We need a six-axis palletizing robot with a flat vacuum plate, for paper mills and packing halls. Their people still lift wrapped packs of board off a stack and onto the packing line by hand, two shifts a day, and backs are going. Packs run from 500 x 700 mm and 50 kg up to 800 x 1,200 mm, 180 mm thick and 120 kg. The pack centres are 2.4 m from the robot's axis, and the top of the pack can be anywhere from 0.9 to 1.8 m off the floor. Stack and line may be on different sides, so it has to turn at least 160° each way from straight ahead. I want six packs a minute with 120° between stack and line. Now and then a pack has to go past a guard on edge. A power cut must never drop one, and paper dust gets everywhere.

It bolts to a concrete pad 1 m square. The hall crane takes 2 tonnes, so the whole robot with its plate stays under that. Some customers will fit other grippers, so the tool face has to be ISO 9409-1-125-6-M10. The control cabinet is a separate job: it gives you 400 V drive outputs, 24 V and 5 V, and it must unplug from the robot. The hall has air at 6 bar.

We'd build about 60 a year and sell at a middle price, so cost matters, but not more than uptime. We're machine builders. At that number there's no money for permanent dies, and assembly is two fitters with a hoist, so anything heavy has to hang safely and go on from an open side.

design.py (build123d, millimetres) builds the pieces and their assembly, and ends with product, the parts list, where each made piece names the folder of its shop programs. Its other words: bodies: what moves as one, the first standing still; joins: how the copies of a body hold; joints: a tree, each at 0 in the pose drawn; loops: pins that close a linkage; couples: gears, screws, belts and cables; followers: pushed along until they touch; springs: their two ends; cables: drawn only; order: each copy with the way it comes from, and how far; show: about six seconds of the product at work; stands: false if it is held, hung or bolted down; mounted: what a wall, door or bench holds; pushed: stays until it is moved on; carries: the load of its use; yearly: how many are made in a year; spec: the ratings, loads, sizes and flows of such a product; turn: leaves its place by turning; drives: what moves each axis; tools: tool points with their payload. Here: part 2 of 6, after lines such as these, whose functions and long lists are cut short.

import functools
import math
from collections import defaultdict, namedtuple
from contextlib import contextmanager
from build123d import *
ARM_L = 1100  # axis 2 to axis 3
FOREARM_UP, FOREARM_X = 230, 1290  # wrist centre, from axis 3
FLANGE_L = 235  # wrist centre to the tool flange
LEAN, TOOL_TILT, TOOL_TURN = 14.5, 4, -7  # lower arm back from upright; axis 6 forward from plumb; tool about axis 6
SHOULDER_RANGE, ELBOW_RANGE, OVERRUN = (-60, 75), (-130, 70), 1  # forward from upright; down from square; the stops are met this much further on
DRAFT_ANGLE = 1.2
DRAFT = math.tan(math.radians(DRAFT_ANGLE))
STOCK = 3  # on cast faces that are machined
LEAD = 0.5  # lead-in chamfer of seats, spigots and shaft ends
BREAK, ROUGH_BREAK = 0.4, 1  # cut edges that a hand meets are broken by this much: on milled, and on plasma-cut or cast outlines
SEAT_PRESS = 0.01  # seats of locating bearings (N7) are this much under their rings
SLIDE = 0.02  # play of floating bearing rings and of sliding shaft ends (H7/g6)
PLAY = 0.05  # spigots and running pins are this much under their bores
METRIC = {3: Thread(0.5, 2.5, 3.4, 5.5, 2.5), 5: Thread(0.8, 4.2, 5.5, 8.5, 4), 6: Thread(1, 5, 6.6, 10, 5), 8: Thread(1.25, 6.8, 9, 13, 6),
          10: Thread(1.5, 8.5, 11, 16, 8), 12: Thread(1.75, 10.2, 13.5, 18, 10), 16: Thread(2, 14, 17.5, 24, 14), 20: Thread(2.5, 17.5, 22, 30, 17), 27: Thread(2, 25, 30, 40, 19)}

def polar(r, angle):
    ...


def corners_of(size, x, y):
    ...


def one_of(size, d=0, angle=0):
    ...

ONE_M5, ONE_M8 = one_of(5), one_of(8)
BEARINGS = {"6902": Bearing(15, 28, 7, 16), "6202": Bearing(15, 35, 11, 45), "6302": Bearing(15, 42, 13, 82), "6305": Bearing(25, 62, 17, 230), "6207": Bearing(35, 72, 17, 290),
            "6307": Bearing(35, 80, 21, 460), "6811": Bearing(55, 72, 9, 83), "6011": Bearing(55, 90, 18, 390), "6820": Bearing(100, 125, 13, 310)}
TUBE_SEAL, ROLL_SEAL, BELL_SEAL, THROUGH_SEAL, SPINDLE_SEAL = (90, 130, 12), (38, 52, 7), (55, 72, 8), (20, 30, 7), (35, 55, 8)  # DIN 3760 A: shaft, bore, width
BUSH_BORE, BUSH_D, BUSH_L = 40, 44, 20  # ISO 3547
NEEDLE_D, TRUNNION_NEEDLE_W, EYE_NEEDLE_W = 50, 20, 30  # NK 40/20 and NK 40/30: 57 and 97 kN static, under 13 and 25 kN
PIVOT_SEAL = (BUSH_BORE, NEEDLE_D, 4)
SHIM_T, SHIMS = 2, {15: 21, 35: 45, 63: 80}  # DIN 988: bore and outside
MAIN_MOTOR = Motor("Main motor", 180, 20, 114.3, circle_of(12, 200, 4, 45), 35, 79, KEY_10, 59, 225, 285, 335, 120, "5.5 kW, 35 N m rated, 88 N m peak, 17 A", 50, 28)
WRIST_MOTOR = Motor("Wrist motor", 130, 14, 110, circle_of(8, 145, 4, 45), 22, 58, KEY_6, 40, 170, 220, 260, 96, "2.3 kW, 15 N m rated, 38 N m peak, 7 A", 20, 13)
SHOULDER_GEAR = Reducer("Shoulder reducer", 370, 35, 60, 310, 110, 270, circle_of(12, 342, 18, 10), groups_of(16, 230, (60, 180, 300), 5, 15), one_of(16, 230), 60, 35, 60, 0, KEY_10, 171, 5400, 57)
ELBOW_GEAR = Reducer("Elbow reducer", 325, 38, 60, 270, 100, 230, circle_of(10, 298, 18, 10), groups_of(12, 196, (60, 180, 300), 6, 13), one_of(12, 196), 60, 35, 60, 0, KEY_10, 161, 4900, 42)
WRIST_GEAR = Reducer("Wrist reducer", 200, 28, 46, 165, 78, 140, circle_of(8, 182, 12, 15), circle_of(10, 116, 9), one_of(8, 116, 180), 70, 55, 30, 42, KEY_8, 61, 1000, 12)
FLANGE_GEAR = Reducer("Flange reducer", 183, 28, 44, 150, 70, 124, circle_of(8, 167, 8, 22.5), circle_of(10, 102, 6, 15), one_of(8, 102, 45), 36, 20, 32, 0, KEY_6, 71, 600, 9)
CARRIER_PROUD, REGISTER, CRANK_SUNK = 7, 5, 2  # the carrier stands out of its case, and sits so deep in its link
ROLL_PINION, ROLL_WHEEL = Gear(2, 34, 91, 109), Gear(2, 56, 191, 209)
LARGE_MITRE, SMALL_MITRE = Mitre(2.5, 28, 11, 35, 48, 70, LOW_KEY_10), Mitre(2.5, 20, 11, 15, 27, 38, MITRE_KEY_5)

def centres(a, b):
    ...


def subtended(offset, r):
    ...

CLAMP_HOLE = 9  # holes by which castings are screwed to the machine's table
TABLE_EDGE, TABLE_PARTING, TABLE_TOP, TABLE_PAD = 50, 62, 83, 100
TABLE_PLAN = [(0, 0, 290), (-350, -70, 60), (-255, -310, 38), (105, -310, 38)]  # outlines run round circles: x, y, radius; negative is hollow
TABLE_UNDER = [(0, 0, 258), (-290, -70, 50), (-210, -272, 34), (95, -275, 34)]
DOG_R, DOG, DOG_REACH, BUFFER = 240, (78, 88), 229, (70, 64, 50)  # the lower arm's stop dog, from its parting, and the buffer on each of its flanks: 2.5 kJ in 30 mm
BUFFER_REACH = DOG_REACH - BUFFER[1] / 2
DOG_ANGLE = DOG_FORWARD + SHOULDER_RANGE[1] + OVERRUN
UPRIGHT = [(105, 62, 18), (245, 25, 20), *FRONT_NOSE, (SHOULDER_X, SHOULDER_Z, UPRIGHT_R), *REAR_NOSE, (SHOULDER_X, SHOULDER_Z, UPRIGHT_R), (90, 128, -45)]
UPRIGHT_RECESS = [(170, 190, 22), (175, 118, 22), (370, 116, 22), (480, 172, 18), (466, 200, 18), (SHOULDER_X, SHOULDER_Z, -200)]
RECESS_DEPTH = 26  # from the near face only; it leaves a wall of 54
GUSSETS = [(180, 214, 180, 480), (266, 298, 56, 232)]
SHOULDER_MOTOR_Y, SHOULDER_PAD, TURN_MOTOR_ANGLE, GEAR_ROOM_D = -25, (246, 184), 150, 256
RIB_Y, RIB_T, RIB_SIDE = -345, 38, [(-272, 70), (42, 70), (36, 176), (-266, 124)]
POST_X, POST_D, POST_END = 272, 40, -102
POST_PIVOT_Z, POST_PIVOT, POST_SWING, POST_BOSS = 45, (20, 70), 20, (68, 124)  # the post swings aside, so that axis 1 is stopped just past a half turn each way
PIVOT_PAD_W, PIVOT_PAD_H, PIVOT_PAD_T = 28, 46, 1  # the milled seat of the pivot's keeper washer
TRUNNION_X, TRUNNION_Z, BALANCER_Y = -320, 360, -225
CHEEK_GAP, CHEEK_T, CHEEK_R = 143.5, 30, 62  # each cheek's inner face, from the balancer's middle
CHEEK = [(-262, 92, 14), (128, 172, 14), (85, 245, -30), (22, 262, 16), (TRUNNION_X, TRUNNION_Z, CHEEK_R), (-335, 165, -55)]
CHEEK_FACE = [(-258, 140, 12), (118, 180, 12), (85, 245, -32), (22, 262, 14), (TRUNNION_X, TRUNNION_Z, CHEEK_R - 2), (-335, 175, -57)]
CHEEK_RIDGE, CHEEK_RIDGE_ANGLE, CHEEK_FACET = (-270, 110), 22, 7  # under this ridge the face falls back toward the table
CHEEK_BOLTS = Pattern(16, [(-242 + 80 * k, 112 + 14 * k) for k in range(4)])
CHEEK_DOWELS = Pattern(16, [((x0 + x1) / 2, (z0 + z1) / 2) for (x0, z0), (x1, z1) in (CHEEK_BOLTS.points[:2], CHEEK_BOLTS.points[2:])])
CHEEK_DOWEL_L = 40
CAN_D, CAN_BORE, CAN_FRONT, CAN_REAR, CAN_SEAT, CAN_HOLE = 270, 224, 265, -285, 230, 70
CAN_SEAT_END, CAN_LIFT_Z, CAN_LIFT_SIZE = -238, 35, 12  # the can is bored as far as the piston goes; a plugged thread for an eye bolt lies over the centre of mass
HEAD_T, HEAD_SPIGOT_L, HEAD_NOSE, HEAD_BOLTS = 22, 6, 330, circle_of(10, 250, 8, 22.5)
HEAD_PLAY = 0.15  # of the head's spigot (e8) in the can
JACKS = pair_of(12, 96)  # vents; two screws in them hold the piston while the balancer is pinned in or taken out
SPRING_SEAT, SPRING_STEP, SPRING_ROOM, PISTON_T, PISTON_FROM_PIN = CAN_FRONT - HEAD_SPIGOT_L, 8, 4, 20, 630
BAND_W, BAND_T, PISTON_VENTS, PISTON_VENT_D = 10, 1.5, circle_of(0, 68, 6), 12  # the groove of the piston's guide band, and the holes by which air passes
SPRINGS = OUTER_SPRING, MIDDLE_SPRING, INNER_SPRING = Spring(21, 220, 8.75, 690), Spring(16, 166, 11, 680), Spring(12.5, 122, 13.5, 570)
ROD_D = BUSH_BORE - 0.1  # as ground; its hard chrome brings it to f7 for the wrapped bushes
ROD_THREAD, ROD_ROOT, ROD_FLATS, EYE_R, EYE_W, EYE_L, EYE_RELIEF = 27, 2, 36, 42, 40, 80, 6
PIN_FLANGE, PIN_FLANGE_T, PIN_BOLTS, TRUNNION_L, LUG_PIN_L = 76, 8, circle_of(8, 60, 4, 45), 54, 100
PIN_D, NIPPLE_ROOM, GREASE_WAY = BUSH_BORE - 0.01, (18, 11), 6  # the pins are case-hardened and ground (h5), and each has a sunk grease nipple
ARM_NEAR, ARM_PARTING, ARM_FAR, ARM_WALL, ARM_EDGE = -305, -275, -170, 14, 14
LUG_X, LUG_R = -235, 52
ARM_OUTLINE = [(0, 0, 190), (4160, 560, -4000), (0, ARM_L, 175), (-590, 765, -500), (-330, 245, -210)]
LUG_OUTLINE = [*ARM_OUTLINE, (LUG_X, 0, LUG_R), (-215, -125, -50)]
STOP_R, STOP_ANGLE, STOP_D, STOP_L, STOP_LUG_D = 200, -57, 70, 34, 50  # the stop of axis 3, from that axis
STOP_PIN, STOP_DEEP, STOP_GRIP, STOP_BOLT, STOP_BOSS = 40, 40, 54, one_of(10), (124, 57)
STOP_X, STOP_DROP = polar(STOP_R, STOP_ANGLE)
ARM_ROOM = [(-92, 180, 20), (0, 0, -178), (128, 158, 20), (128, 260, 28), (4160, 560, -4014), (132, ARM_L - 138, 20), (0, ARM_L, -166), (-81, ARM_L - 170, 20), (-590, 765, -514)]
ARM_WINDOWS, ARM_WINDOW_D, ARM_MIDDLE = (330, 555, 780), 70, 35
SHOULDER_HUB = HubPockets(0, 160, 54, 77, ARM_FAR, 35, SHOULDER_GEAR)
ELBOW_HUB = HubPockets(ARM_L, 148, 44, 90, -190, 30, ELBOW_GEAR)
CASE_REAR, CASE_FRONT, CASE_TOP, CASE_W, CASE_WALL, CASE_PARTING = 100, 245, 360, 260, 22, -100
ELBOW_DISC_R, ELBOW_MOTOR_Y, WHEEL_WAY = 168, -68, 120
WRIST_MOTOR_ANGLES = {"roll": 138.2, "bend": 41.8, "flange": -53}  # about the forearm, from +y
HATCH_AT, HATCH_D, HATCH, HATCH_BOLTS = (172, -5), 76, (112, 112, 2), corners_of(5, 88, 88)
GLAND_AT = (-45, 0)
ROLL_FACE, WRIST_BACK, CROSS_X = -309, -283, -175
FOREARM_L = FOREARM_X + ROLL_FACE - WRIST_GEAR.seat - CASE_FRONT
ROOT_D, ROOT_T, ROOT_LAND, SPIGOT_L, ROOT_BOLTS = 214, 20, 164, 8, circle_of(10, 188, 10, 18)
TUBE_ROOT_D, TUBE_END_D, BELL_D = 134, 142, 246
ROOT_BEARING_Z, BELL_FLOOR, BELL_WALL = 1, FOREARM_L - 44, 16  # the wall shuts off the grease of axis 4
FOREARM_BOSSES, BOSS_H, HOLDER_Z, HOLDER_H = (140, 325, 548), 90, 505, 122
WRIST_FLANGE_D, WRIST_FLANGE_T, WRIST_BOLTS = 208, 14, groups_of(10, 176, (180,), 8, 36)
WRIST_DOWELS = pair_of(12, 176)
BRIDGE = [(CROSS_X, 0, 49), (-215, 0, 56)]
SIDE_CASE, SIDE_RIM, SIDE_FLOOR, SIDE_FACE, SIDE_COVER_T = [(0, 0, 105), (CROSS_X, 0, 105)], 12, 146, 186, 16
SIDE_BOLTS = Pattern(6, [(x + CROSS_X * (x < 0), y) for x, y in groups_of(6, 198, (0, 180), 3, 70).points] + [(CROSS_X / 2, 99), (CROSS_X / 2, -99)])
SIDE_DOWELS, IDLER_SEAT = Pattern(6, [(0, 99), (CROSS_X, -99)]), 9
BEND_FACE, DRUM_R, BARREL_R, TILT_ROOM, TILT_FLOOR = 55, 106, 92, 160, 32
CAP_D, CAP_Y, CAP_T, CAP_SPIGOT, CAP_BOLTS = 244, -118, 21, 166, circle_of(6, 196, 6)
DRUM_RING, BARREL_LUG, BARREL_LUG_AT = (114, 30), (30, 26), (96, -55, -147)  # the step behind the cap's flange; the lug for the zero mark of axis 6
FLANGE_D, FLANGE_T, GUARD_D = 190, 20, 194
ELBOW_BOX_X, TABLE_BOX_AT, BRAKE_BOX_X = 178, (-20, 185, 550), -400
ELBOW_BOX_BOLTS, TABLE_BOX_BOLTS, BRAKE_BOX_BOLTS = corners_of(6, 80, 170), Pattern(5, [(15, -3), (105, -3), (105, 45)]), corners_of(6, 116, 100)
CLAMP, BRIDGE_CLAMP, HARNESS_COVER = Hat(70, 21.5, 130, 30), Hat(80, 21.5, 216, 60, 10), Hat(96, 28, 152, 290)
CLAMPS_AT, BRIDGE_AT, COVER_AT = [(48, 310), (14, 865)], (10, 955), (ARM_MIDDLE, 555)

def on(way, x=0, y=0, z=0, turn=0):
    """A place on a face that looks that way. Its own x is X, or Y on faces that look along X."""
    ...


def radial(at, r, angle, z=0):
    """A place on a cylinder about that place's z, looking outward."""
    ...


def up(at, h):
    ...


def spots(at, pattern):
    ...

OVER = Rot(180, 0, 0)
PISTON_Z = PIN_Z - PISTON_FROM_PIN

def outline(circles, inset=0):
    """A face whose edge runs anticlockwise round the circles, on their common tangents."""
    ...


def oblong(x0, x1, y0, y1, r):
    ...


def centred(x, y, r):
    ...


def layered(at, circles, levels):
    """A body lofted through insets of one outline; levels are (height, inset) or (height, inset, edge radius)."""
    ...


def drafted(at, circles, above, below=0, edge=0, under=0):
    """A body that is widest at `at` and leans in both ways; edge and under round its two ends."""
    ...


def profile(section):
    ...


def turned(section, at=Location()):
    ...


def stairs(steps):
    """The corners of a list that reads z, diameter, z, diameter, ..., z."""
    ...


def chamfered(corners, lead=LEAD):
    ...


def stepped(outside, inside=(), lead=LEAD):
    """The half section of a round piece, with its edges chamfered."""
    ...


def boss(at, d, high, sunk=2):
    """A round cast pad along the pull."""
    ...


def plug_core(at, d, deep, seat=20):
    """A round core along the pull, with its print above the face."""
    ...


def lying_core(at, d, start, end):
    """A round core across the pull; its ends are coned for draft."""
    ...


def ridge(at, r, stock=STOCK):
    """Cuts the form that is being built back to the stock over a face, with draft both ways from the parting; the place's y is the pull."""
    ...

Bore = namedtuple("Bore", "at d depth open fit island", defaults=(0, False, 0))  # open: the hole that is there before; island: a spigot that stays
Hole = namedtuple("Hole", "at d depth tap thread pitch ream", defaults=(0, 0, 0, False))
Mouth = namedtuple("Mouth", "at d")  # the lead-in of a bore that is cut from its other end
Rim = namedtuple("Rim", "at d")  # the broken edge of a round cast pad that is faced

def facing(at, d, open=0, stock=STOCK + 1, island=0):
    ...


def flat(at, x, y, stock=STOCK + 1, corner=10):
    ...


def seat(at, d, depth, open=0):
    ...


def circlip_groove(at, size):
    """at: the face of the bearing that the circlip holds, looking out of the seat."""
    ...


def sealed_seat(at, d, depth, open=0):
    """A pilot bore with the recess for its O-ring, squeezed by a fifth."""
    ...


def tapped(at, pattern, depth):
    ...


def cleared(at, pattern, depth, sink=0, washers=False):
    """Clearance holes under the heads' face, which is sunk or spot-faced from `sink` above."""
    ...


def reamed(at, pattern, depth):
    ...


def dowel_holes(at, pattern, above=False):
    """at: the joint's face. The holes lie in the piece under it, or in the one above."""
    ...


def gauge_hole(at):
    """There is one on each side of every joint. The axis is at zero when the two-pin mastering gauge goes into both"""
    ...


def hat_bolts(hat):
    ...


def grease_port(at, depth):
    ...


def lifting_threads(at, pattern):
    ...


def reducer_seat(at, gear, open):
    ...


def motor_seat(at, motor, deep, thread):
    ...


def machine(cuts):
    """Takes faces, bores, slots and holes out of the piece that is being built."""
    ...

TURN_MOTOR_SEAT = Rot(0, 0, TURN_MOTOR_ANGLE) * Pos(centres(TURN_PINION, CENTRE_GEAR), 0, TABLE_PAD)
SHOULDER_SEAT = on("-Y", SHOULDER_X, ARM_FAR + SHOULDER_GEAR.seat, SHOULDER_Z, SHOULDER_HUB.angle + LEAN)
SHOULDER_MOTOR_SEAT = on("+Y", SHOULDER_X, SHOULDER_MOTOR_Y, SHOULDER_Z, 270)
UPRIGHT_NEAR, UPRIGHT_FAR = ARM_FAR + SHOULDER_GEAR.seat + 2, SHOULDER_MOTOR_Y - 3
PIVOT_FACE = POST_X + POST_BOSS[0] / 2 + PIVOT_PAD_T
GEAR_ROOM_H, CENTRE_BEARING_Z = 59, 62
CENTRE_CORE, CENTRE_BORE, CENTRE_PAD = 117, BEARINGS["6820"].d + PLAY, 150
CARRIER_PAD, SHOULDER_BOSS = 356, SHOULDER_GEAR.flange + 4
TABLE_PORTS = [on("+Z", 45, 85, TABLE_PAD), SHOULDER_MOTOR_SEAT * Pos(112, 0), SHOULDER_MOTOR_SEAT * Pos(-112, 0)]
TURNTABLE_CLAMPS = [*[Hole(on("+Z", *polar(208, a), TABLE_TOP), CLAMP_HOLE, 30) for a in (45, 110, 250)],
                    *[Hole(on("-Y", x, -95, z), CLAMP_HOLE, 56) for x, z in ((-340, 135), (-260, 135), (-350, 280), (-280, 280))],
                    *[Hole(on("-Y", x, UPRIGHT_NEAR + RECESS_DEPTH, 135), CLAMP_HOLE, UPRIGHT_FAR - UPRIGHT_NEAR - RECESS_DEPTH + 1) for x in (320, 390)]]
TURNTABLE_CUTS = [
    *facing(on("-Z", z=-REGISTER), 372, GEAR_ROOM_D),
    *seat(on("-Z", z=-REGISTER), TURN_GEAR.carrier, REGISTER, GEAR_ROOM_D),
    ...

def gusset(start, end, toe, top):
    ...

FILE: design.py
@functools.cache
def turntable_form():
    far = BALANCER_Y + CHEEK_GAP + CHEEK_T / 2
    with BuildPart() as cheek:  # the balancer's far cheek
        extrude(on("-Y", y=far) * outline([(-380, 76, 12), (-205, 76, 12), (TRUNNION_X, TRUNNION_Z, CHEEK_R)]), 30, both=True)
        extrude(on("+X", TRUNNION_X, far) * profile([(-24, 76), (24, 76), (16, 430), (-16, 430)]), 150, both=True, mode=Mode.INTERSECT)
    with BuildPart() as rib:  # carries the near cheek
        extrude(on("-Y", y=RIB_Y) * profile([*RIB_SIDE[:2], *[(*p, 12) for p in RIB_SIDE[2:]]]), 50, both=True)
        extrude(on("+X", y=RIB_Y) * profile([(-2.7, 70), (RIB_T + 2, 70), (RIB_T, 180), (-0.5, 180)]), 300, both=True, mode=Mode.INTERSECT)
    with BuildPart() as pockets:  # under the table, between ribs
        add(layered(on("+Z"), TABLE_UNDER, [(-6, 18), (TABLE_PARTING - 2, 21, 6)]))
        add(turned([(0, -8), (180, -8), (183, 64), (0, 64)]), mode=Mode.SUBTRACT)
        add(boss(up(TURN_MOTOR_SEAT, 64 - TABLE_PAD) * OVER, 126, 72), mode=Mode.SUBTRACT)
        for angle in (0, 60, 150, 192, 230, 290, 338):
            add(layered(on("+Z", turn=angle), oblong(150, 400, -11, 11, 5), [(-8, 2), (64, 0)]), mode=Mode.SUBTRACT)
    with BuildPart() as form:
        loft([Pos(0, 0, 2) * outline(TABLE_UNDER), Pos(0, 0, TABLE_EDGE) * outline(TABLE_PLAN, (TABLE_PARTING - TABLE_EDGE) * DRAFT)], ruled=True)
        add(drafted(on("+Z", z=TABLE_PARTING), TABLE_PLAN, TABLE_TOP - TABLE_PARTING, TABLE_PARTING - TABLE_EDGE, edge=5))
        add(layered(on("-Y"), UPRIGHT, [(-UPRIGHT_FAR, 9, 6), (-UPRIGHT_NEAR - 16, 0), (-UPRIGHT_NEAR, 0.4, 4)]))
        add([cheek.part, rib.part, *[gusset(*sizes) for sizes in GUSSETS]])
        add(boss(on("-Z", z=2), CARRIER_PAD, 2 + REGISTER + STOCK))
        add(drafted(on("+Z", POST_X, 0, TABLE_PARTING), centred(*POST_BOSS, 16), TABLE_TOP + 2 - TABLE_PARTING, TABLE_PARTING + REGISTER + STOCK, edge=5))
        add(drafted(on("+Z", PIVOT_FACE, 0, TABLE_PARTING), oblong(-8, STOCK, -PIVOT_PAD_W / 2, PIVOT_PAD_W / 2, 2), 0, PIVOT_PAD_H))
        add([boss(up(at, TABLE_TOP - TABLE_PAD), d, TABLE_PAD + STOCK - TABLE_TOP) for at, d in ((on("+Z", z=TABLE_PAD), CENTRE_PAD), (TABLE_PORTS[0], 30))])
        add(drafted(up(TURN_MOTOR_SEAT, -20), centred(184, 184, 20), 20 + STOCK))
        add(pockets.part, mode=Mode.SUBTRACT)
        add(turned([(0, -10), (GEAR_ROOM_D / 2 + 1, -10), (GEAR_ROOM_D / 2 - 1, GEAR_ROOM_H, 4), (0, GEAR_ROOM_H)]), mode=Mode.SUBTRACT)
        add(boss(up(SHOULDER_SEAT, -2), SHOULDER_BOSS, 2 + STOCK))
        add(drafted(up(SHOULDER_MOTOR_SEAT, -5), centred(*SHOULDER_PAD, 20), 5 + STOCK))
        add(layered(on("-Y"), UPRIGHT_RECESS, [(-UPRIGHT_NEAR - RECESS_DEPTH, 2, 6), (-UPRIGHT_NEAR + 1, 0)]), mode=Mode.SUBTRACT)
        add(plug_core(up(SHOULDER_SEAT, STOCK), SHOULDER_GEAR.body - 2 * STOCK, 56), mode=Mode.SUBTRACT)
        add(plug_core(up(SHOULDER_MOTOR_SEAT, STOCK), 106, 45), mode=Mode.SUBTRACT)
    return form.part


@functools.cache
def turntable_cores():
    return [plug_core(on("+Z", z=TABLE_PAD + STOCK), CENTRE_CORE, 60), plug_core(up(TURN_MOTOR_SEAT, STOCK), 104, 93)]


def make_turntable():
    with BuildPart() as table:
        add(turntable_form())
        add(turntable_cores(), mode=Mode.SUBTRACT)
        machine(TURNTABLE_CLAMPS + TURNTABLE_CUTS)
    return table.part


STOP_POST_SECTION = stepped((POST_END - POST_PIVOT_Z, POST_D, POST_D / 2), lead=2)
STOP_POST_CUTS = [Hole(on("+X", POST_D / 2), POST_PIVOT[0] + 0.25, POST_D + 1)]


def make_stop_post():
    """It holds three times the drive's peak torque. In a crash it bends, and is renewed: its hardened pivot is drawn out by its thread."""
    with BuildPart() as post:
        revolve(Plane.XZ * profile(STOP_POST_SECTION), Axis.Z)
        machine(STOP_POST_CUTS)
    return post.part


# ================================================================ balancer
CHEEK_IN = on("+Y", TRUNNION_X, BALANCER_Y - CHEEK_GAP, TRUNNION_Z)
CHEEK_OUT = on("-Y", TRUNNION_X, BALANCER_Y - CHEEK_GAP - CHEEK_T, TRUNNION_Z)
CHEEK_PARTING, CHEEK_GRIP = BALANCER_Y - CHEEK_GAP - 3, 33
CHEEK_HEADS = on("-Y", y=RIB_Y - CHEEK_GRIP)
BALANCER_CHEEK_CUTS = [
    *flat(on("+Y", -120, RIB_Y, 133, -10), 400, 70, corner=25),
    *[Hole(at * OVER, CHEEK_DOWELS.size, CHEEK_DOWEL_L / 2 + 2, ream=True) for at in spots(on("-Y", y=RIB_Y), CHEEK_DOWELS)],
    *facing(CHEEK_IN, 90),
    *facing(CHEEK_OUT, PIN_FLANGE + 2),
    *seat(CHEEK_OUT, BUSH_BORE, CHEEK_T + 0.5),
    *tapped(CHEEK_OUT, PIN_BOLTS, 16),
    *cleared(CHEEK_HEADS, CHEEK_BOLTS, CHEEK_GRIP, 25),
]
BALANCER_CHEEK_CLAMPS = [Hole(on("-Y", x, CHEEK_PARTING - CHEEK_T, z), 6.6, CHEEK_T + 1) for x, z in ((-250, 200), (0, 235), (-290, 290))]


@functools.cache
def balancer_cheek_form():
    first, last = CHEEK_BOLTS.points[0], CHEEK_BOLTS.points[-1]
    with BuildPart() as form:
        loft([on("-Y", y=CHEEK_PARTING) * outline(CHEEK, -8), on("-Y", y=CHEEK_PARTING - 10) * outline(CHEEK, -7), on("-Y", y=CHEEK_PARTING - CHEEK_T) * outline(CHEEK_FACE)], ruled=True)
        split(bisect_by=Plane(on("-Y", CHEEK_RIDGE[0], CHEEK_PARTING - CHEEK_T, CHEEK_RIDGE[1], CHEEK_RIDGE_ANGLE) * Rot(CHEEK_FACET, 0, 0)), keep=Keep.BOTTOM)
        add(layered(on("-Y"), [(*first, 19), (*last, 19)], [(-RIB_Y - STOCK, 1), (-CHEEK_PARTING + 1, 0)]))
        add(boss(up(CHEEK_IN, -3), 76, 3 + STOCK))
    return form.part


def make_balancer_cheek():
    with BuildPart() as cheek:
        add(balancer_cheek_form())
        machine(BALANCER_CHEEK_CLAMPS + BALANCER_CHEEK_CUTS)
    return cheek.part


TRUNNION_SEATS = [on("+Y", y=CHEEK_GAP - 0.5), on("-Y", y=0.5 - CHEEK_GAP)]
TRUNNION_DEPTH = TRUNNION_NEEDLE_W + PIVOT_SEAL[2] + LEAD
CAN_LIFT = on("-X", 1 - CAN_D / 2, 0, CAN_LIFT_Z)
BALANCER_HOUSING_CUTS = [
    *facing(on("+Z", z=CAN_FRONT), CAN_D + 6, CAN_BORE, 5),
    *seat(on("+Z", z=CAN_FRONT), CAN_SEAT, CAN_FRONT - CAN_SEAT_END, CAN_BORE),
    *tapped(on("+Z", z=CAN_FRONT), HEAD_BOLTS, 22),
    *tapped(on("-Z", z=CAN_REAR), JACKS, 30),
    *[cut for at in TRUNNION_SEATS for cut in facing(at, 80) + seat(at, NEEDLE_D, TRUNNION_DEPTH)],
    *tapped(CAN_LIFT, one_of(CAN_LIFT_SIZE), 24),
]


@functools.cache
def balancer_housing_form():
    r = CAN_D / 2
    with BuildPart() as form:
        revolve(Plane.XZ * profile([(0, CAN_REAR - 2), (50, CAN_REAR, 100), (r, CAN_REAR + 30, 50), (r, CAN_FRONT + STOCK), (0, CAN_FRONT + 2 * STOCK)]), Axis.Z)
        add(lying_core(on("+Y"), 72, -CHEEK_GAP - 1, CHEEK_GAP + 1))
        add(boss(up(CAN_LIFT, 2) * OVER, 32, 2), mode=Mode.SUBTRACT)
    return form.part


@functools.cache
def balancer_housing_cores():
    r, hole = CAN_BORE / 2, CAN_HOLE / 2
    return [turned([(0, CAN_REAR - 51), (hole, CAN_REAR - 50), (hole, CAN_REAR + 18), (r, CAN_SEAT_END - 4, 8), (r, CAN_FRONT + 60), (0, CAN_FRONT + 63)])]


def make_balancer_housing():
    with BuildPart() as housing:
        add(balancer_housing_form())
        add(balancer_housing_cores(), mode=Mode.SUBTRACT)
        machine(BALANCER_HOUSING_CUTS)
    return housing.part


PISTON_NOSE = len(SPRINGS) * SPRING_STEP
HEAD_FACE, HEAD_FLOOR = CAN_FRONT + HEAD_T, SPRING_SEAT - PISTON_NOSE
# Each spring is centred on its inside only, by like spigots of piston and head, which leave room for the scatter of hot coiling (DIN 2096).
SPRING_SPIGOTS = [size for k, spring in enumerate(SPRINGS, 1) for size in (spring.d - 2 * spring.wire - SPRING_ROOM, k * SPRING_STEP)]
HEAD_SPIGOTS = [size if k % 2 else SPRING_SEAT - size for k, size in enumerate(SPRING_SPIGOTS[::-1])]
WIPER_Z = HEAD_NOSE - PIVOT_SEAL[2] - 1
BALANCER_HEAD_SECTION = chamfered([*stairs((*HEAD_SPIGOTS, SPRING_SEAT, CAN_SEAT - HEAD_PLAY, CAN_FRONT, CAN_D, HEAD_FACE)), (108, HEAD_FACE), (44, HEAD_NOSE - 10), (40, HEAD_NOSE),
                                   *stairs((HEAD_FLOOR, BUSH_D, WIPER_Z, PIVOT_SEAL[1], HEAD_NOSE))[::-1]], 1)
BALANCER_HEAD_CUTS = cleared(on("+Z", z=HEAD_FACE), HEAD_BOLTS, HEAD_T + 6)
PISTON_D, BAND_Z = CAN_SEAT - 1, -(PISTON_T + BAND_W) / 2
PISTON_SECTION = stepped((-PISTON_T, PISTON_D, 0, *SPRING_SPIGOTS), (-PISTON_T, ROD_THREAD + 0.5, PISTON_NOSE), ROD_ROOT)
PISTON_CUTS = [Hole(at, PISTON_VENT_D, PISTON_T + PISTON_NOSE + 1) for at in spots(on("+Z", z=PISTON_NOSE), PISTON_VENTS)]
ROD_END, ROD_TAIL, ROD_NOSE = PISTON_FROM_PIN - EYE_L, -PISTON_T - 32, 36
BALANCER_ROD_SECTION = [(r, z, ROD_ROOT) if r == ROD_THREAD / 2 and z in (PISTON_NOSE, ROD_END) else (r, z)
                        for r, z in stepped((ROD_TAIL, ROD_THREAD, PISTON_NOSE, ROD_D, ROD_END, ROD_THREAD, ROD_END + ROD_NOSE), lead=1.5)]
BALANCER_ROD_CUTS = [cut for angle in (0, 180) for cut in flat(radial(on("+Z"), ROD_FLATS / 2, angle, PISTON_NOSE + 32), 44, 24, 3)]
ROD_THREADS = [(ROD_TAIL, -PISTON_T + 4), (ROD_END + ROD_NOSE, ROD_END + EYE_RELIEF)]
ROD_EYE_OUTLINE = [(0, 0, EYE_R), (10 - EYE_L, 26, 10), (10 - EYE_L, -26, 10)]
EYE_LOCK = on("+Z", 24 - EYE_L, 0, EYE_W / 2)
ROD_EYE_CUTS = [*seat(on("+Z", z=EYE_W / 2), NEEDLE_D, EYE_W + 1), Mouth(on("-Z", z=-EYE_W / 2), NEEDLE_D), *tapped(on("-X", -EYE_L), one_of(ROD_THREAD), ROD_NOSE + 5),
                Hole(on("-X", -EYE_L), ROD_THREAD + 2 * ROD_ROOT + 1, EYE_RELIEF), *tapped(EYE_LOCK, one_of(5), 10)]
NIPPLE_SEAT, LUG_PIN_END = on("+Z", z=PIN_FLANGE_T - NIPPLE_ROOM[1]), on("-Z", z=-LUG_PIN_L)
LUG_GREASE_DEPTH = 65  # the cross hole opens under the eye's needles, on the side that bears no load


def pin_section(length):
    return stepped((-length, PIN_D, 0, PIN_FLANGE, PIN_FLANGE_T), (-length, 0, PIN_FLANGE_T - NIPPLE_ROOM[1], NIPPLE_ROOM[0], PIN_FLANGE_T), 1)


def pin_cuts(way_depth):
    return [*cleared(on("+Z", z=PIN_FLANGE_T), PIN_BOLTS, PIN_FLANGE_T), *grease_port(NIPPLE_SEAT, 13), Hole(NIPPLE_SEAT, GREASE_WAY, way_depth)]


TRUNNION_PIN_SECTION, LUG_PIN_SECTION = pin_section(TRUNNION_L), pin_section(LUG_PIN_L)
TRUNNION_PIN_CUTS = pin_cuts(TRUNNION_L)
LUG_PIN_CUTS = [*pin_cuts(LUG_GREASE_DEPTH + 2), Hole(radial(NIPPLE_SEAT, BUSH_BORE / 2, 180, -LUG_GREASE_DEPTH), GREASE_WAY / 2, BUSH_BORE / 2), *tapped(LUG_PIN_END, ONE_M8, 20)]


def make_balancer_head():
    with BuildPart() as head:
        revolve(Plane.XZ * profile(BALANCER_HEAD_SECTION), Axis.Z)
        machine(BALANCER_HEAD_CUTS)
    return head.part


def make_piston():
    with BuildPart() as piston:
        revolve(Plane.XZ * profile(PISTON_SECTION), Axis.Z)
        add(Pos(0, 0, BAND_Z) * make_ring(CAN_SEAT - 2 * BAND_T, CAN_SEAT, BAND_W), mode=Mode.SUBTRACT)
        machine(PISTON_CUTS)
    return piston.part


def make_balancer_rod():
    with BuildPart() as pull_rod:
        revolve(Plane.XZ * profile(BALANCER_ROD_SECTION), Axis.Z)
        machine(BALANCER_ROD_CUTS)
    return pull_rod.part


def make_rod_eye():
    with BuildPart() as eye:
        extrude(outline(ROD_EYE_OUTLINE), EYE_W / 2, both=True)
        machine(ROD_EYE_CUTS)
    return eye.part


def make_trunnion_pin():
    with BuildPart() as pin:
        revolve(Plane.XZ * profile(TRUNNION_PIN_SECTION), Axis.Z)
        machine(TRUNNION_PIN_CUTS)
    return pin.part


def make_lug_pin():
    with BuildPart() as pin:
        revolve(Plane.XZ * profile(LUG_PIN_SECTION), Axis.Z)
        machine(LUG_PIN_CUTS)
    return pin.part


def fitted_length(spring):
    return SPRING_SEAT - PISTON_Z - 2 * SPRING_STEP * SPRINGS.index(spring)


def coil(spring):
    with BuildPart() as envelope:
        with BuildSketch():
            Circle(spring.d / 2)
            Circle(spring.d / 2 - spring.wire, mode=Mode.SUBTRACT)
        extrude(amount=fitted_length(spring))
    return envelope.part


def make_outer_spring():
    return coil(OUTER_SPRING)


def make_middle_spring():
    return coil(MIDDLE_SPRING)


def make_inner_spring():
    return coil(INNER_SPRING)


# ================================================================ lower arm
def hub_heads(hub):
    return on("-Y", 0, hub.face - hub.floor, hub.z, hub.angle)


LUG_OUT, LUG_IN = on("-Y", LUG_X, ARM_NEAR + 2), on("+Y", LUG_X, BALANCER_Y - EYE_W / 2 - 0.5)
DOG_ROOT = on("-Y", y=ARM_PARTING, turn=DOG_ANGLE) * Pos(DOG_R, 0)
BUFFER_SEATS = [DOG_ROOT * Rot(0, 0, angle) * Pos(0, DOG[1] / 2) * Rot(-DRAFT_ANGLE, 0, 0) * on("+Y", z=-BUFFER_REACH) for angle in (180, 0)]
DOG_END = up(DOG_ROOT, -DOG_REACH - 1) * OVER
STOP_SEAT = on("+Y", STOP_X, ARM_FAR - 1, ARM_L + STOP_DROP)
ELBOW_GAUGE_ANGLE = 203
ARM_CROWN, ARM_CROWN_W = on("+Z", 0, ARM_PARTING, ARM_L + ARM_OUTLINE[2][2] - 1.5), 110  # a flat for an eye bolt, from which the arm hangs upright
ARM_LIFT = ARM_CROWN * Rot(-DRAFT_ANGLE, 0, 0) * Pos(0, 44)
HATS = [*[(CLAMP, at) for at in CLAMPS_AT], (BRIDGE_CLAMP, BRIDGE_AT), (HARNESS_COVER, COVER_AT)]
LOWER_ARM_CLAMPS = [Hole(on("-Y", ARM_MIDDLE + dx, ARM_NEAR, z + dz), CLAMP_HOLE, ARM_WALL + 2) for z in ARM_WINDOWS[::2] for dx, dz in corners_of(0, 24, 40).points]
LOWER_ARM_CUTS = [
    *facing(on("+Y", y=ARM_FAR + REGISTER), 306, 150),
    *seat(on("+Y", y=ARM_FAR + REGISTER), SHOULDER_GEAR.carrier, REGISTER, 150),
    *facing(on("+Y", 0, ELBOW_HUB.face + REGISTER, ARM_L), ELBOW_GEAR.body + 6, 130, 16),
    *seat(on("+Y", 0, ELBOW_HUB.face + REGISTER, ARM_L), ELBOW_GEAR.carrier, REGISTER, 130),
    *facing(LUG_IN, 84),
    *flat(DOG_END, *DOG),
    *facing(STOP_SEAT, STOP_D + 2, stock=2),
    *seat(STOP_SEAT, STOP_PIN, STOP_DEEP),
    *tapped(up(STOP_SEAT, -STOP_DEEP), STOP_BOLT, 20),
    *[cut for hub in (SHOULDER_HUB, ELBOW_HUB) for cut in dowel_holes(up(hub_heads(hub), -hub.floor), hub.gear.dowel, above=True)],
    *cleared(hub_heads(SHOULDER_HUB), SHOULDER_GEAR.out_bolts, SHOULDER_HUB.floor, 4),
    *cleared(hub_heads(ELBOW_HUB), ELBOW_GEAR.out_bolts, ELBOW_HUB.floor, 4),
    *facing(LUG_OUT, PIN_FLANGE + 2, stock=3),
    *seat(LUG_OUT, BUSH_BORE, 59),
    *tapped(LUG_OUT, PIN_BOLTS, 16),
    *[cut for hat, (x, z) in HATS for cut in tapped(on("-Y", x, ARM_NEAR, z), hat_bolts(hat), 17)],
    *[cut for at in BUFFER_SEATS for cut in tapped(at, STOP_BOLT, 20)],
    *lifting_threads(ARM_LIFT, one_of(16)),
    *gauge_hole(on("+X", ARM_OUTLINE[0][2] - 1, ARM_FAR - 30)),
    *gauge_hole(radial(on("-Y", 0, ARM_FAR - 30, ARM_L), ARM_OUTLINE[2][2] - 1, ELBOW_GAUGE_ANGLE)),
]


def hub_pocket(hub):
    """One of the three rounded sector pockets of a hub, about +x."""
    r = 26
    side = math.degrees(math.asin((hub.rib / 2 + r) / (hub.r - r + 0.5)))
    return [((hub.rib / 2 + r) / math.sin(math.radians(60)), 0, r), (*polar(hub.r - r + 0.5, side - 60), r), (2, 0, hub.r - 2), (*polar(hub.r - r + 0.5, 60 - side), r)]


@functools.cache
def lower_arm_form():
    parting = on("-Y", y=ARM_PARTING)
    with BuildPart() as form:
        add(drafted(parting, LUG_OUTLINE, ARM_PARTING - ARM_NEAR, 25, edge=ARM_EDGE))
        add(layered(parting, ARM_OUTLINE, [(ARM_PARTING - ARM_FAR, (ARM_FAR - ARM_PARTING) * DRAFT, ARM_EDGE), (-25, 25 * DRAFT)]))
        ridge(ARM_CROWN, ARM_CROWN_W, -ARM_CROWN_W * DRAFT)
        add(boss(on("+Y", y=ARM_FAR), 296, REGISTER + STOCK))
        add(boss(up(LUG_IN, -6), 76, 6 + STOCK))
        add(drafted(DOG_ROOT, centred(*DOG, 10), 12, DOG_REACH + 1 + STOCK, edge=6))
        add(boss(on("-Y", y=ARM_FAR + 6), 160, 12), mode=Mode.SUBTRACT)
        add(boss(on("-Y", 0, ARM_FAR, ARM_L), ELBOW_GEAR.body - 2, 12), mode=Mode.SUBTRACT)
        add(boss(on("-Y", 0, ARM_FAR, ARM_L), 140, 25), mode=Mode.SUBTRACT)
    return form.part


@functools.cache
def lower_arm_cores():
    with BuildPart() as room:
        add(drafted(on("-Y", y=ARM_PARTING), ARM_ROOM, ARM_PARTING - ARM_NEAR - ARM_WALL, ARM_FAR - ARM_PARTING - ARM_WALL, edge=8, under=8))
        add([boss(STOP_SEAT * OVER, *STOP_BOSS), drafted(DOG_ROOT, centred(*DOG, 10), ARM_PARTING - ARM_NEAR, DOG_REACH)], mode=Mode.SUBTRACT)
        add([plug_core(on("+Y", ARM_MIDDLE, ARM_FAR, z), ARM_WINDOW_D, 30, 30) for z in ARM_WINDOWS])
        add(plug_core(on("-Y", ARM_MIDDLE, ARM_NEAR, ARM_WINDOWS[1]), ARM_WINDOW_D, 30, 30))
    pockets = [layered(on("-Y", 0, ARM_NEAR, hub.z, hub.angle + a), hub_pocket(hub), [(ARM_NEAR - hub.face + hub.floor + 2, 2.5, 8), (-1, 0), (20, 2)])
               for hub in (SHOULDER_HUB, ELBOW_HUB) for a in (60, 180, 300)]
    return [room.part, *pockets, plug_core(STOP_SEAT, STOP_PIN - 8, STOP_DEEP - 4), *[plug_core(on("+Y", 0, hub.face - 5, hub.z), 32, hub.face - ARM_PARTING) for hub in (SHOULDER_HUB, ELBOW_HUB)]]


def make_lower_arm():
    with BuildPart() as arm:
        add(lower_arm_form())
        add(lower_arm_cores(), mode=Mode.SUBTRACT)
        machine(LOWER_ARM_CLAMPS + LOWER_ARM_CUTS)
    return arm.part


STOP_PIN_SECTION = stepped((-STOP_DEEP, STOP_PIN - PLAY, STOP_L, STOP_PIN + 8, STOP_L + 4), (-STOP_DEEP, METRIC[10].clear, STOP_GRIP - STOP_DEEP, 18, STOP_L + 4))


def make_stop_pin():
    with BuildPart() as pin:
        revolve(Plane.XZ * profile(STOP_PIN_SECTION), Axis.Z)
    return pin.part


# ================================================================ elbow housing
ELBOW_SEAT = on("-Y", y=-CASE_W / 2, turn=ELBOW_HUB.angle + LEAN)
ELBOW_MOTOR_SEAT = on("+Y", y=ELBOW_MOTOR_Y, turn=180)
FOREARM_SEAT = on("+X", CASE_FRONT, 0, FOREARM_UP)
WRIST_MOTOR_SEATS = {name: on("+X", CASE_REAR, 0, FOREARM_UP) * Pos(*polar(centres(ROLL_PINION, ROLL_WHEEL), angle)) * OVER * Rot(0, 0, 90 if name == "roll" else 0)
                     for name, angle in WRIST_MOTOR_ANGLES.items()}
PINION_PIN_SEAT, PINION_PIN_HEAD = FOREARM_SEAT * Pos(*polar(centres(ROLL_PINION, ROLL_WHEEL), WRIST_MOTOR_ANGLES["roll"])), (24, 2)
STOP_LAG = 2 * subtended((STOP_D + STOP_LUG_D) / 4, STOP_R) + OVERRUN
STOP_LUGS = [polar(STOP_R, STOP_ANGLE + end + side * STOP_LAG) for end, side in zip(ELBOW_RANGE, (-1, 1))]
HATCH_SEAT = on("+Y", HATCH_AT[0], CASE_W / 2, HATCH_AT[1])
GLAND_SEAT = on("+X", CASE_FRONT, *GLAND_AT)
ELBOW_BOX_SEAT = on("+Z", ELBOW_BOX_X, 0, CASE_TOP)
ELBOW_LIFT = on("+Z", 228, -66, CASE_TOP)  # under the box; from this eye bolt the housing and its reducer hang with axis 3 level
ELBOW_PORTS = [FOREARM_SEAT * Pos(88, 88), FOREARM_SEAT * Pos(88, -105), ELBOW_MOTOR_SEAT * Pos(108, -50), ELBOW_MOTOR_SEAT * Pos(0, -108)]

ELBOW_HOUSING_CLAMPS = [*[Hole(on("-Y", HATCH_AT[0] + 18, -CASE_W / 2 + 2, HATCH_AT[1] + z), 6.6, 64) for z in (-22, 22)],
                        *[Hole(on(way, x, y, z), CLAMP_HOLE, 36) for way, x in (("-X", CASE_REAR - 8), ("+X", CASE_FRONT + 8)) for y in (10, 80) for z in (-50, 60)]]
ELBOW_HOUSING_CUTS = [
    *flat(FOREARM_SEAT, CASE_W + 50, 290, 9.5, 25),
    *facing(GLAND_SEAT, 36, stock=6),
    *sealed_seat(FOREARM_SEAT, WHEEL_WAY, CASE_WALL + 6, WHEEL_WAY - 10),
    *tapped(FOREARM_SEAT, ROOT_BOLTS, CASE_WALL + 9),
    Bore(PINION_PIN_SEAT, PINION_PIN_HEAD[0] + 2, PINION_PIN_HEAD[1]),
    *seat(up(PINION_PIN_SEAT, -PINION_PIN_HEAD[1]), 20, CASE_WALL),
    Hole(GLAND_SEAT, 14.5, CASE_WALL + 9, 16, CASE_WALL + 5, 1.5),
    *tapped(HATCH_SEAT, HATCH_BOLTS, 10),
    *[cut for at in WRIST_MOTOR_SEATS.values() for cut in flat(at, WRIST_MOTOR.square + 16, WRIST_MOTOR.square + 16, 6)],
    *[cut for at in WRIST_MOTOR_SEATS.values() for cut in motor_seat(at, WRIST_MOTOR, 10, CASE_WALL + 9)],
    *facing(ELBOW_SEAT, ELBOW_GEAR.flange + 10, ELBOW_GEAR.body - 12),
    *reducer_seat(ELBOW_SEAT, ELBOW_GEAR, ELBOW_GEAR.body - 12),
    *flat(ELBOW_MOTOR_SEAT * Pos(24, -14), 230, 260, corner=31.5),
    *motor_seat(ELBOW_MOTOR_SEAT, MAIN_MOTOR, 12, 25),
    *tapped(ELBOW_BOX_SEAT, ELBOW_BOX_BOLTS, 12),
    *lifting_threads(ELBOW_LIFT, one_of(12)),
    *[cut for at in ELBOW_PORTS for cut in grease_port(at, 28)],
    *gauge_hole(radial(on("-Y", y=CASE_PARTING + 10), ELBOW_DISC_R, ELBOW_GAUGE_ANGLE)),
]


@functools.cache
def elbow_housing_form():
    parting, near = on("-Y", y=CASE_PARTING), CASE_W / 2 + CASE_PARTING - 2
    rear, front, top, r = CASE_REAR - 5.5, CASE_FRONT + 5.5, CASE_TOP + 5.5, 22
    disc, corners = (0, 0, ELBOW_DISC_R), [(front - r, -66, r), (front - r, top - r, r), (rear + r, top - r, r)]
    with BuildPart() as form:
        add(drafted(parting, [disc, *corners, (rear - 30, 192, -30), disc, (*STOP_LUGS[0], STOP_LUG_D / 2 + 8)], near, ELBOW_MOTOR_Y - 2 - CASE_PARTING, edge=5))
        add([boss(up(parting, near) * Pos(at), STOP_LUG_D - 2, STOP_L + 4) for at in STOP_LUGS])
        add(layered(parting, [(rear + r, -112, r), *corners], [(CASE_PARTING - CASE_W / 2, 4, 10), (0, 0.3)]))
        add(boss(up(ELBOW_SEAT, -2), ELBOW_GEAR.flange - 3, 2 + STOCK))
        add(drafted(up(ELBOW_MOTOR_SEAT, -4), oblong(-88, 122, -122, 88, 30), 4 + STOCK))
        add(layered(on("-Y", y=-CASE_W / 2 + 2), [(194, -45, 24), (198, 56, 24)], [(-12, 3, 4), (1, 0)]), mode=Mode.SUBTRACT)
        split(bisect_by=Plane.XY.offset(CASE_TOP), keep=Keep.BOTTOM)
    return form.part


@functools.cache
def elbow_housing_cores():
    rear, front = CASE_REAR + CASE_WALL - 2, CASE_FRONT - CASE_WALL
    with BuildPart() as gear_room:
        add(drafted(on("-Y"), oblong(rear - 2, front + 2, 104, CASE_TOP - 18, 14), 114, 114, edge=10, under=10))
        add(boss(ELBOW_LIFT * OVER, 26, 34), mode=Mode.SUBTRACT)
        add(lying_core(FOREARM_SEAT, WHEEL_WAY - 8, -40, 25))
        add([lying_core(at, WRIST_MOTOR.pilot - 10, -72, 25) for at in WRIST_MOTOR_SEATS.values()])
    with BuildPart() as lower_room:
        add(drafted(on("-Y"), [(rear + 14, -92, 14), (front - 14, -60, 14), (front - 14, 72, 14), (rear + 14, 72, 14)], 72, 112, edge=10, under=10))
        add(plug_core(HATCH_SEAT, HATCH_D, 30, 50))
    bore, deep = ELBOW_GEAR.body / 2 - STOCK, ELBOW_GEAR.length - ELBOW_GEAR.seat + 2
    return [gear_room.part, lower_room.part, turned([(0, -100), (52, -100), (53, -deep), (bore - 0.3, -deep), (bore, -CASE_W / 2 - CASE_PARTING), (bore - 2, 30), (0, 30)], ELBOW_SEAT)]


def make_elbow_housing():
    with BuildPart() as housing:
        add(elbow_housing_form())
        add(elbow_housing_cores(), mode=Mode.SUBTRACT)
        machine(ELBOW_HOUSING_CLAMPS + ELBOW_HOUSING_CUTS)
    return housing.part


# ================================================================ forearm
HOLDER_SEAT = on("+Y", 0, HOLDER_H, HOLDER_Z)
BELL_PORTS = [radial(on("+Z"), BELL_D / 2 - 0.5, angle, BELL_FLOOR + 6) for angle in (45, 225)]
BELL_SEAL_CUTS = seat(on("+Z", z=BELL_FLOOR), BELL_SEAL[1], BELL_SEAL[2] + 1, BELL_SEAL[1] - 8)
FOREARM_CUTS = [
    *facing(on("-Z", z=-SPIGOT_L), WHEEL_WAY + 16, 80, 5),
    *facing(on("-Z"), ROOT_D + 6, stock=SPIGOT_L, island=WHEEL_WAY - PLAY),
    *seat(on("-Z", z=-SPIGOT_L), BEARINGS["6011"].d - SEAT_PRESS, SPIGOT_L + ROOT_BEARING_Z + BEARINGS["6011"].w, 80),
    *circlip_groove(on("-Z", z=ROOT_BEARING_Z), "6011"),
    *facing(on("+Z", z=FOREARM_L), BELL_D + 6, WRIST_GEAR.body - 8, 6),
    *reducer_seat(on("+Z", z=FOREARM_L), WRIST_GEAR, WRIST_GEAR.body - 8),
    *facing(on("+Z", z=ROOT_T), ROOT_D + 6, stock=6, island=ROOT_LAND),
    *cleared(on("+Z", z=ROOT_T), ROOT_BOLTS, ROOT_T),
    *[cut for z in FOREARM_BOSSES for cut in tapped(on("+Y", 0, BOSS_H, z), ONE_M8, 16)],
    *tapped(HOLDER_SEAT, ONE_M8, 18),
    *[cut for at in BELL_PORTS for cut in grease_port(at, 48)],
    *gauge_hole(on("+X", BELL_D / 2, 0, FOREARM_L - 14)),
]
FOREARM_RIMS = [Rim(on("-Z"), ROOT_D), Rim(on("+Z", z=ROOT_T), ROOT_D), Rim(on("+Z", z=FOREARM_L), BELL_D)]


@functools.cache
def forearm_form():
    root, end, bell = TUBE_ROOT_D / 2, TUBE_END_D / 2, BELL_D / 2
    with BuildPart() as form:
        revolve(Plane.XZ * profile([(0, -SPIGOT_L - 7), (WHEEL_WAY / 2 + 2, -SPIGOT_L - 7), (WHEEL_WAY / 2 + 7, -7), (ROOT_D / 2, -STOCK), (ROOT_D / 2, ROOT_T + 2), (80, ROOT_T + 5, 4),
                                    (root, 75, 120), (end, FOREARM_L - 104, 40), (bell, FOREARM_L - 52, 40), (bell, FOREARM_L + 7), (0, FOREARM_L + 7)]), Axis.Z)
        ridge(on("-Z", z=-SPIGOT_L), root + 3)
        ridge(on("+Z", z=FOREARM_L), bell + 1)
        add([boss(on("+Y", 0, 64, z), 24, BOSS_H - 64) for z in FOREARM_BOSSES])
        add(drafted(up(HOLDER_SEAT, 64 - HOLDER_H), centred(36, 46, 8), HOLDER_H - 64, edge=3))
    return form.part


@functools.cache
def forearm_cores():
    bore, waist, behind = WRIST_GEAR.body / 2 - 4, BELL_SEAL[1] / 2 - 4, BELL_FLOOR - BELL_WALL
    return [turned([(0, -71), (40, -70), (40, 28), (55, 51, 20), (59, FOREARM_L - 88, 40), (76, behind - 6, 4), (waist, behind), (waist, BELL_FLOOR), (bore, BELL_FLOOR, 4),
                    (bore, FOREARM_L + 70), (0, FOREARM_L + 72)])]


def make_forearm():
    with BuildPart() as forearm:
        add(forearm_form())
        add(forearm_cores(), mode=Mode.SUBTRACT)
        machine(FOREARM_CUTS + BELL_SEAL_CUTS + FOREARM_RIMS)
    return forearm.part


# ================================================================ wrist
ROLL_T, ROLL_GRIP = WRIST_BACK - ROLL_FACE, 13
LARGE_SHOULDER = LARGE_MITRE.back + BEARINGS["6307"].w  # the back of the large mitre gears' bearings, from the apex
NECK_D, NECK_END = BEARINGS["6307"].d, CROSS_X - LARGE_SHOULDER - ROLL_FACE  # the spigot centres the wrist, and takes the mitre gears' thrust from the bearing's outer ring
ROLL_FLANGE_INSIDE = (2 - WRIST_GEAR.seat, WRIST_GEAR.flange + 4, -REGISTER, WRIST_GEAR.carrier, 0, 42, ROLL_T - 8, ROLL_SEAL[1], ROLL_T, 68, NECK_END - PLAY)
ROLL_FLANGE_SECTION = chamfered([(BELL_D / 2 - 1, 2 - WRIST_GEAR.seat), (BELL_D / 2 - 1, -22, 40), (WRIST_FLANGE_D / 2 + 3, ROLL_T), *stairs((ROLL_T, NECK_D - PLAY, NECK_END - PLAY)),
                                 *stairs(ROLL_FLANGE_INSIDE)[::-1]])
SKIRT_PORT, SKIRT_DRAIN = radial(on("+Z"), BELL_D / 2 - 1, 90, -34), radial(on("+Z"), BELL_D / 2 - 2.5, 220, -13)  # the grease that guards the reducer's seal goes in and out here
ROLL_FLANGE_CUTS = [*cleared(on("+Z", z=ROLL_GRIP), WRIST_GEAR.out_bolts, ROLL_GRIP, ROLL_T - ROLL_GRIP, washers=True), *tapped(on("+Z", z=ROLL_T), WRIST_BOLTS, ROLL_T + REGISTER + 4),
                    *dowel_holes(on("+Z"), WRIST_GEAR.dowel, above=True), *dowel_holes(on("+Z", z=ROLL_T), WRIST_DOWELS), *gauge_hole(on("+X", BELL_D / 2 - 1, 0, 10 - WRIST_GEAR.seat)),
                    *grease_port(SKIRT_PORT, 21), *grease_port(SKIRT_DRAIN, 19)]


def make_roll_flange():
    with BuildPart() as flange:
        revolve(Plane.XZ * profile(ROLL_FLANGE_SECTION), Axis.Z)
        machine(ROLL_FLANGE_CUTS)
    return flange.part


BEND_SEAT = on("-Y", y=BEND_FACE + WRIST_GEAR.seat)
WRIST_HEADS = on("+X", WRIST_BACK + WRIST_FLANGE_T)
NECK_PORT = on("+Z", CROSS_X, -20, 60)  # in a boss over the nested mitre gears
# the side gears' grease ports; the casting is screwed down through them while the reducer's seat is cut
SIDE_PORTS = [up(BEND_SEAT, -1) * Pos(CROSS_X + 60, z) for z in (-76, 76)]
WRIST_BODY_CLAMPS = [cut for at in SIDE_PORTS for cut in grease_port(at, SIDE_FLOOR - BEND_FACE - WRIST_GEAR.seat + 4)]
WRIST_BODY_CUTS = [
    *flat(on("+Y", CROSS_X / 2, SIDE_FACE), 400, 230, 6, 25),
    *seat(on("+Y", CROSS_X, SIDE_FLOOR), NECK_D - SEAT_PRESS, SIDE_FLOOR - LARGE_MITRE.back + SHIM_T, 76),
    *circlip_groove(on("+Y", CROSS_X, LARGE_SHOULDER), "6307"),
    *seat(on("+Y", y=SIDE_FLOOR), BEARINGS["6811"].d + SLIDE, BEARINGS["6811"].w + 1, 66),
    *seat(on("+Y", CROSS_X / 2, SIDE_FLOOR), 20, IDLER_SEAT),
    *tapped(on("+Y", y=SIDE_FACE), SIDE_BOLTS, 16),
    *dowel_holes(on("+Y", y=SIDE_FACE), SIDE_DOWELS),
    *facing(BEND_SEAT, WRIST_GEAR.flange + 6, WRIST_GEAR.body - 8, 5),
    *reducer_seat(BEND_SEAT, WRIST_GEAR, WRIST_GEAR.body - 8),
    *facing(on("-X", WRIST_BACK), WRIST_FLANGE_D + 6, 76, 6),
    *sealed_seat(on("-X", WRIST_BACK), NECK_D - SEAT_PRESS, CROSS_X - LARGE_MITRE.back + SHIM_T - WRIST_BACK, 76),
    *reamed(on("-X", WRIST_BACK), WRIST_DOWELS, WRIST_FLANGE_T + 7),
    *cleared(WRIST_HEADS, WRIST_BOLTS, WRIST_FLANGE_T, 5, washers=True),
    *grease_port(NECK_PORT, 28),
    *gauge_hole(on("+Z", 0, SIDE_FLOOR - 20, SIDE_CASE[0][2])),
]


@functools.cache
def wrist_body_form():
    front, inner = WRIST_BACK + WRIST_FLANGE_T + 2, BEND_FACE + WRIST_GEAR.seat
    with BuildPart() as case:
        add(layered(on("+Y"), SIDE_CASE, [(inner, 0, 8), (SIDE_FACE + 7, 0)]))
        ridge(on("-Y", y=inner), 106, -3)
        ridge(on("+Y", y=SIDE_FACE), 106)
    with BuildPart() as form:
        add(turned([(0, WRIST_BACK - 7), (WRIST_FLANGE_D / 2, WRIST_BACK - 7), (WRIST_FLANGE_D / 2, front, 3), (70, front + 3, 8), (63, -212, 60), (44, -182), (0, -182)], on("+X")))
        add(layered(on("+Y"), BRIDGE, [(-52, 0, 30), (inner + 10, 0)]))
        add(boss(up(NECK_PORT, -16), 22, 16))
        ridge(on("-X", WRIST_BACK), WRIST_FLANGE_D / 2 + 1)
        add(case.part)
        add(turned([(0, -10), (WRIST_GEAR.flange / 2, -10), (WRIST_GEAR.flange / 2, 2), (0, 14)], BEND_SEAT))
    return form.part


@functools.cache
def wrist_body_cores():
    with BuildPart() as core:
        add(layered(on("+Y"), SIDE_CASE, [(SIDE_FLOOR, SIDE_RIM, 2), (SIDE_FACE + 30, SIDE_RIM), (SIDE_FACE + 34, 103)]))
        add(turned([(0, -40), (38, -40, 20), (38, SIDE_FLOOR + 5), (0, SIDE_FLOOR + 5)], on("+Y", CROSS_X)))
        add(lying_core(on("+X"), 76, WRIST_BACK - 45, CROSS_X))
        add(turned([(0, 66), (WRIST_GEAR.body / 2 - 4, 68), (WRIST_GEAR.body / 2 - 4, BEND_FACE + WRIST_GEAR.length + 1), (33, BEND_FACE + WRIST_GEAR.length + 1), (33, SIDE_FLOOR + 5), (0, SIDE_FLOOR + 5)], on("+Y")))
    return [core.part]


def make_wrist_body():
    with BuildPart() as body:
        add(wrist_body_form())
        add(wrist_body_cores(), mode=Mode.SUBTRACT)
        machine(WRIST_BODY_CLAMPS + WRIST_BODY_CUTS)
    return body.part


SIDE_COVER_CUTS = [*[cut for x in (0, CROSS_X) for cut in seat(on("-Z", x), BEARINGS["6902"].d + SLIDE, BEARINGS["6902"].w + 6)], *seat(on("-Z", CROSS_X / 2), 15, BEARINGS["6902"].w + 1),
                   *dowel_holes(on("+Z"), SIDE_DOWELS, above=True), *cleared(on("+Z", z=SIDE_COVER_T), SIDE_BOLTS, SIDE_COVER_T)]


def make_side_cover():
    with BuildPart() as cover:
        extrude(outline(SIDE_CASE), SIDE_COVER_T)
        chamfer(cover.edges().filter_by(Plane.XY), BREAK)
        machine(SIDE_COVER_CUTS)
    return cover.part


FLANGE_SEAT = on("-Z", z=FLANGE_T + FLANGE_GEAR.seat - FLANGE_L)
SPINDLE_BEARING_Z, BARREL_FLOOR, THROUGH_BEARING_Y = 89, 112, SMALL_MITRE.back + SHIM_T
SEAL_NOSE, SEAL_NOSE_D = on("+Y", y=BEND_FACE + REGISTER), 38  # its seal shuts the side case's fluid grease off from the tilt housing
SPINDLE_CLIP_Z, THROUGH_SHOULDER = SPINDLE_BEARING_Z + BEARINGS["6305"].w, THROUGH_BEARING_Y + BEARINGS["6202"].w
TILT_PORTS = [*[radial(on("-Y"), DRUM_R - 0.5, angle) for angle in (90, 190)], *[radial(on("+Z"), BARREL_R - 0.5, angle, -122) for angle in (45, 180)]]  # mitre gears and reducer
TILT_HEADS = on("-Y", y=BEND_FACE - ROLL_GRIP)  # sunk, so that the spindle's mitre gear passes them
TILT_HOUSING_CUTS = [
    *facing(on("-Y", y=CAP_Y), CAP_D + 6, TILT_ROOM, 6),
    *sealed_seat(on("-Y", y=CAP_Y), CAP_SPIGOT, 8, TILT_ROOM),
    *tapped(on("-Y", y=CAP_Y), CAP_BOLTS, 14),
    *cleared(TILT_HEADS, WRIST_GEAR.out_bolts, ROLL_GRIP + 5, BEND_FACE - ROLL_GRIP - TILT_FLOOR + 3, washers=True),
    *facing(on("-Y", y=TILT_FLOOR), 60, stock=3),
    *seat(on("-Y", y=TILT_FLOOR), BEARINGS["6202"].d - SEAT_PRESS, THROUGH_SHOULDER - TILT_FLOOR),
    Bore(on("-Y", y=THROUGH_SHOULDER), THROUGH_SEAL[1] - 4, 9),
    *circlip_groove(on("-Y", y=THROUGH_BEARING_Y), "6202"),
    *facing(on("+Y", y=BEND_FACE + 18), 2 * DRUM_R + 4, 130, 21),
    *facing(on("+Y", y=BEND_FACE + REGISTER), WRIST_GEAR.body + 3, 0, 18 - REGISTER),
    Bore(SEAL_NOSE, WRIST_GEAR.carrier, REGISTER, fit=True, island=SEAL_NOSE_D),
    *seat(SEAL_NOSE, *THROUGH_SEAL[1:]),
    *dowel_holes(on("-Y", y=BEND_FACE), WRIST_GEAR.dowel, above=True),
    *facing(FLANGE_SEAT, 208, 138, 6),
    *reducer_seat(FLANGE_SEAT, FLANGE_GEAR, 138),
    *seat(on("-Z", z=-BARREL_FLOOR), BEARINGS["6305"].d - SEAT_PRESS, BARREL_FLOOR - SPINDLE_BEARING_Z),
    *seat(on("-Z", z=-SPINDLE_BEARING_Z), SPINDLE_SEAL[1], 16),
    *circlip_groove(on("-Z", z=-SPINDLE_CLIP_Z), "6305"),
    *[cut for at in TILT_PORTS for cut in grease_port(at, 28)],
    *gauge_hole(on("+X", DRUM_R, BEND_FACE - 10)),
    *gauge_hole(radial(FLANGE_SEAT, 100, 270, -10)),
]


@functools.cache
def tilt_housing_form():
    end, ring, back = FLANGE_L - FLANGE_T - FLANGE_GEAR.seat + STOCK, DRUM_RING[0], CAP_Y + DRUM_RING[1]
    with BuildPart() as form:
        add(turned([(0, CAP_Y - 7), (CAP_D / 2, CAP_Y - 7), (CAP_D / 2, CAP_Y + 12, 5), (ring, CAP_Y + 16, 3), (ring, back, 4), (DRUM_R, back + 4, 3),
                    (DRUM_R, BEND_FACE + 20), (0, BEND_FACE + 30)], on("+Y")))
        add(turned([(0, 0), (BARREL_R - 22, 0), (BARREL_R, 50, 60), (BARREL_R, end - 40, 30), (100, end - 24, 15), (100, end + 4), (0, end + 4)], on("-Z")))
        add(drafted(up(on("+X", *BARREL_LUG_AT), -45), centred(*BARREL_LUG, 5), 45, edge=2))
        ridge(on("-Y", y=CAP_Y, turn=90), CAP_D / 2 + 1)
        ridge(FLANGE_SEAT * Rot(0, 0, 90), 101)
    return form.part


@functools.cache
def tilt_housing_cores():
    return [turned([(0, CAP_Y - 92), (TILT_ROOM / 2, CAP_Y - 90), (TILT_ROOM / 2, TILT_FLOOR - 2, 8), (0, TILT_FLOOR - 2)], on("+Y")),
            turned([(0, BEND_FACE + REGISTER + STOCK), (SEAL_NOSE_D / 2 + STOCK, BEND_FACE + REGISTER + STOCK), (SEAL_NOSE_D / 2 + 5, BEND_FACE + 4), (66, BEND_FACE + 4, 4), (66, 130), (0, 132)], on("+Y")),
            turned([(0, BARREL_FLOOR), (70, BARREL_FLOOR, 8), (70, 230), (0, 232)], on("-Z"))]


def make_tilt_housing():
    with BuildPart() as housing:
        add(tilt_housing_form())
        add(tilt_housing_cores(), mode=Mode.SUBTRACT)
        machine(TILT_HOUSING_CUTS)
    return housing.part


CAP_GRIP = 9
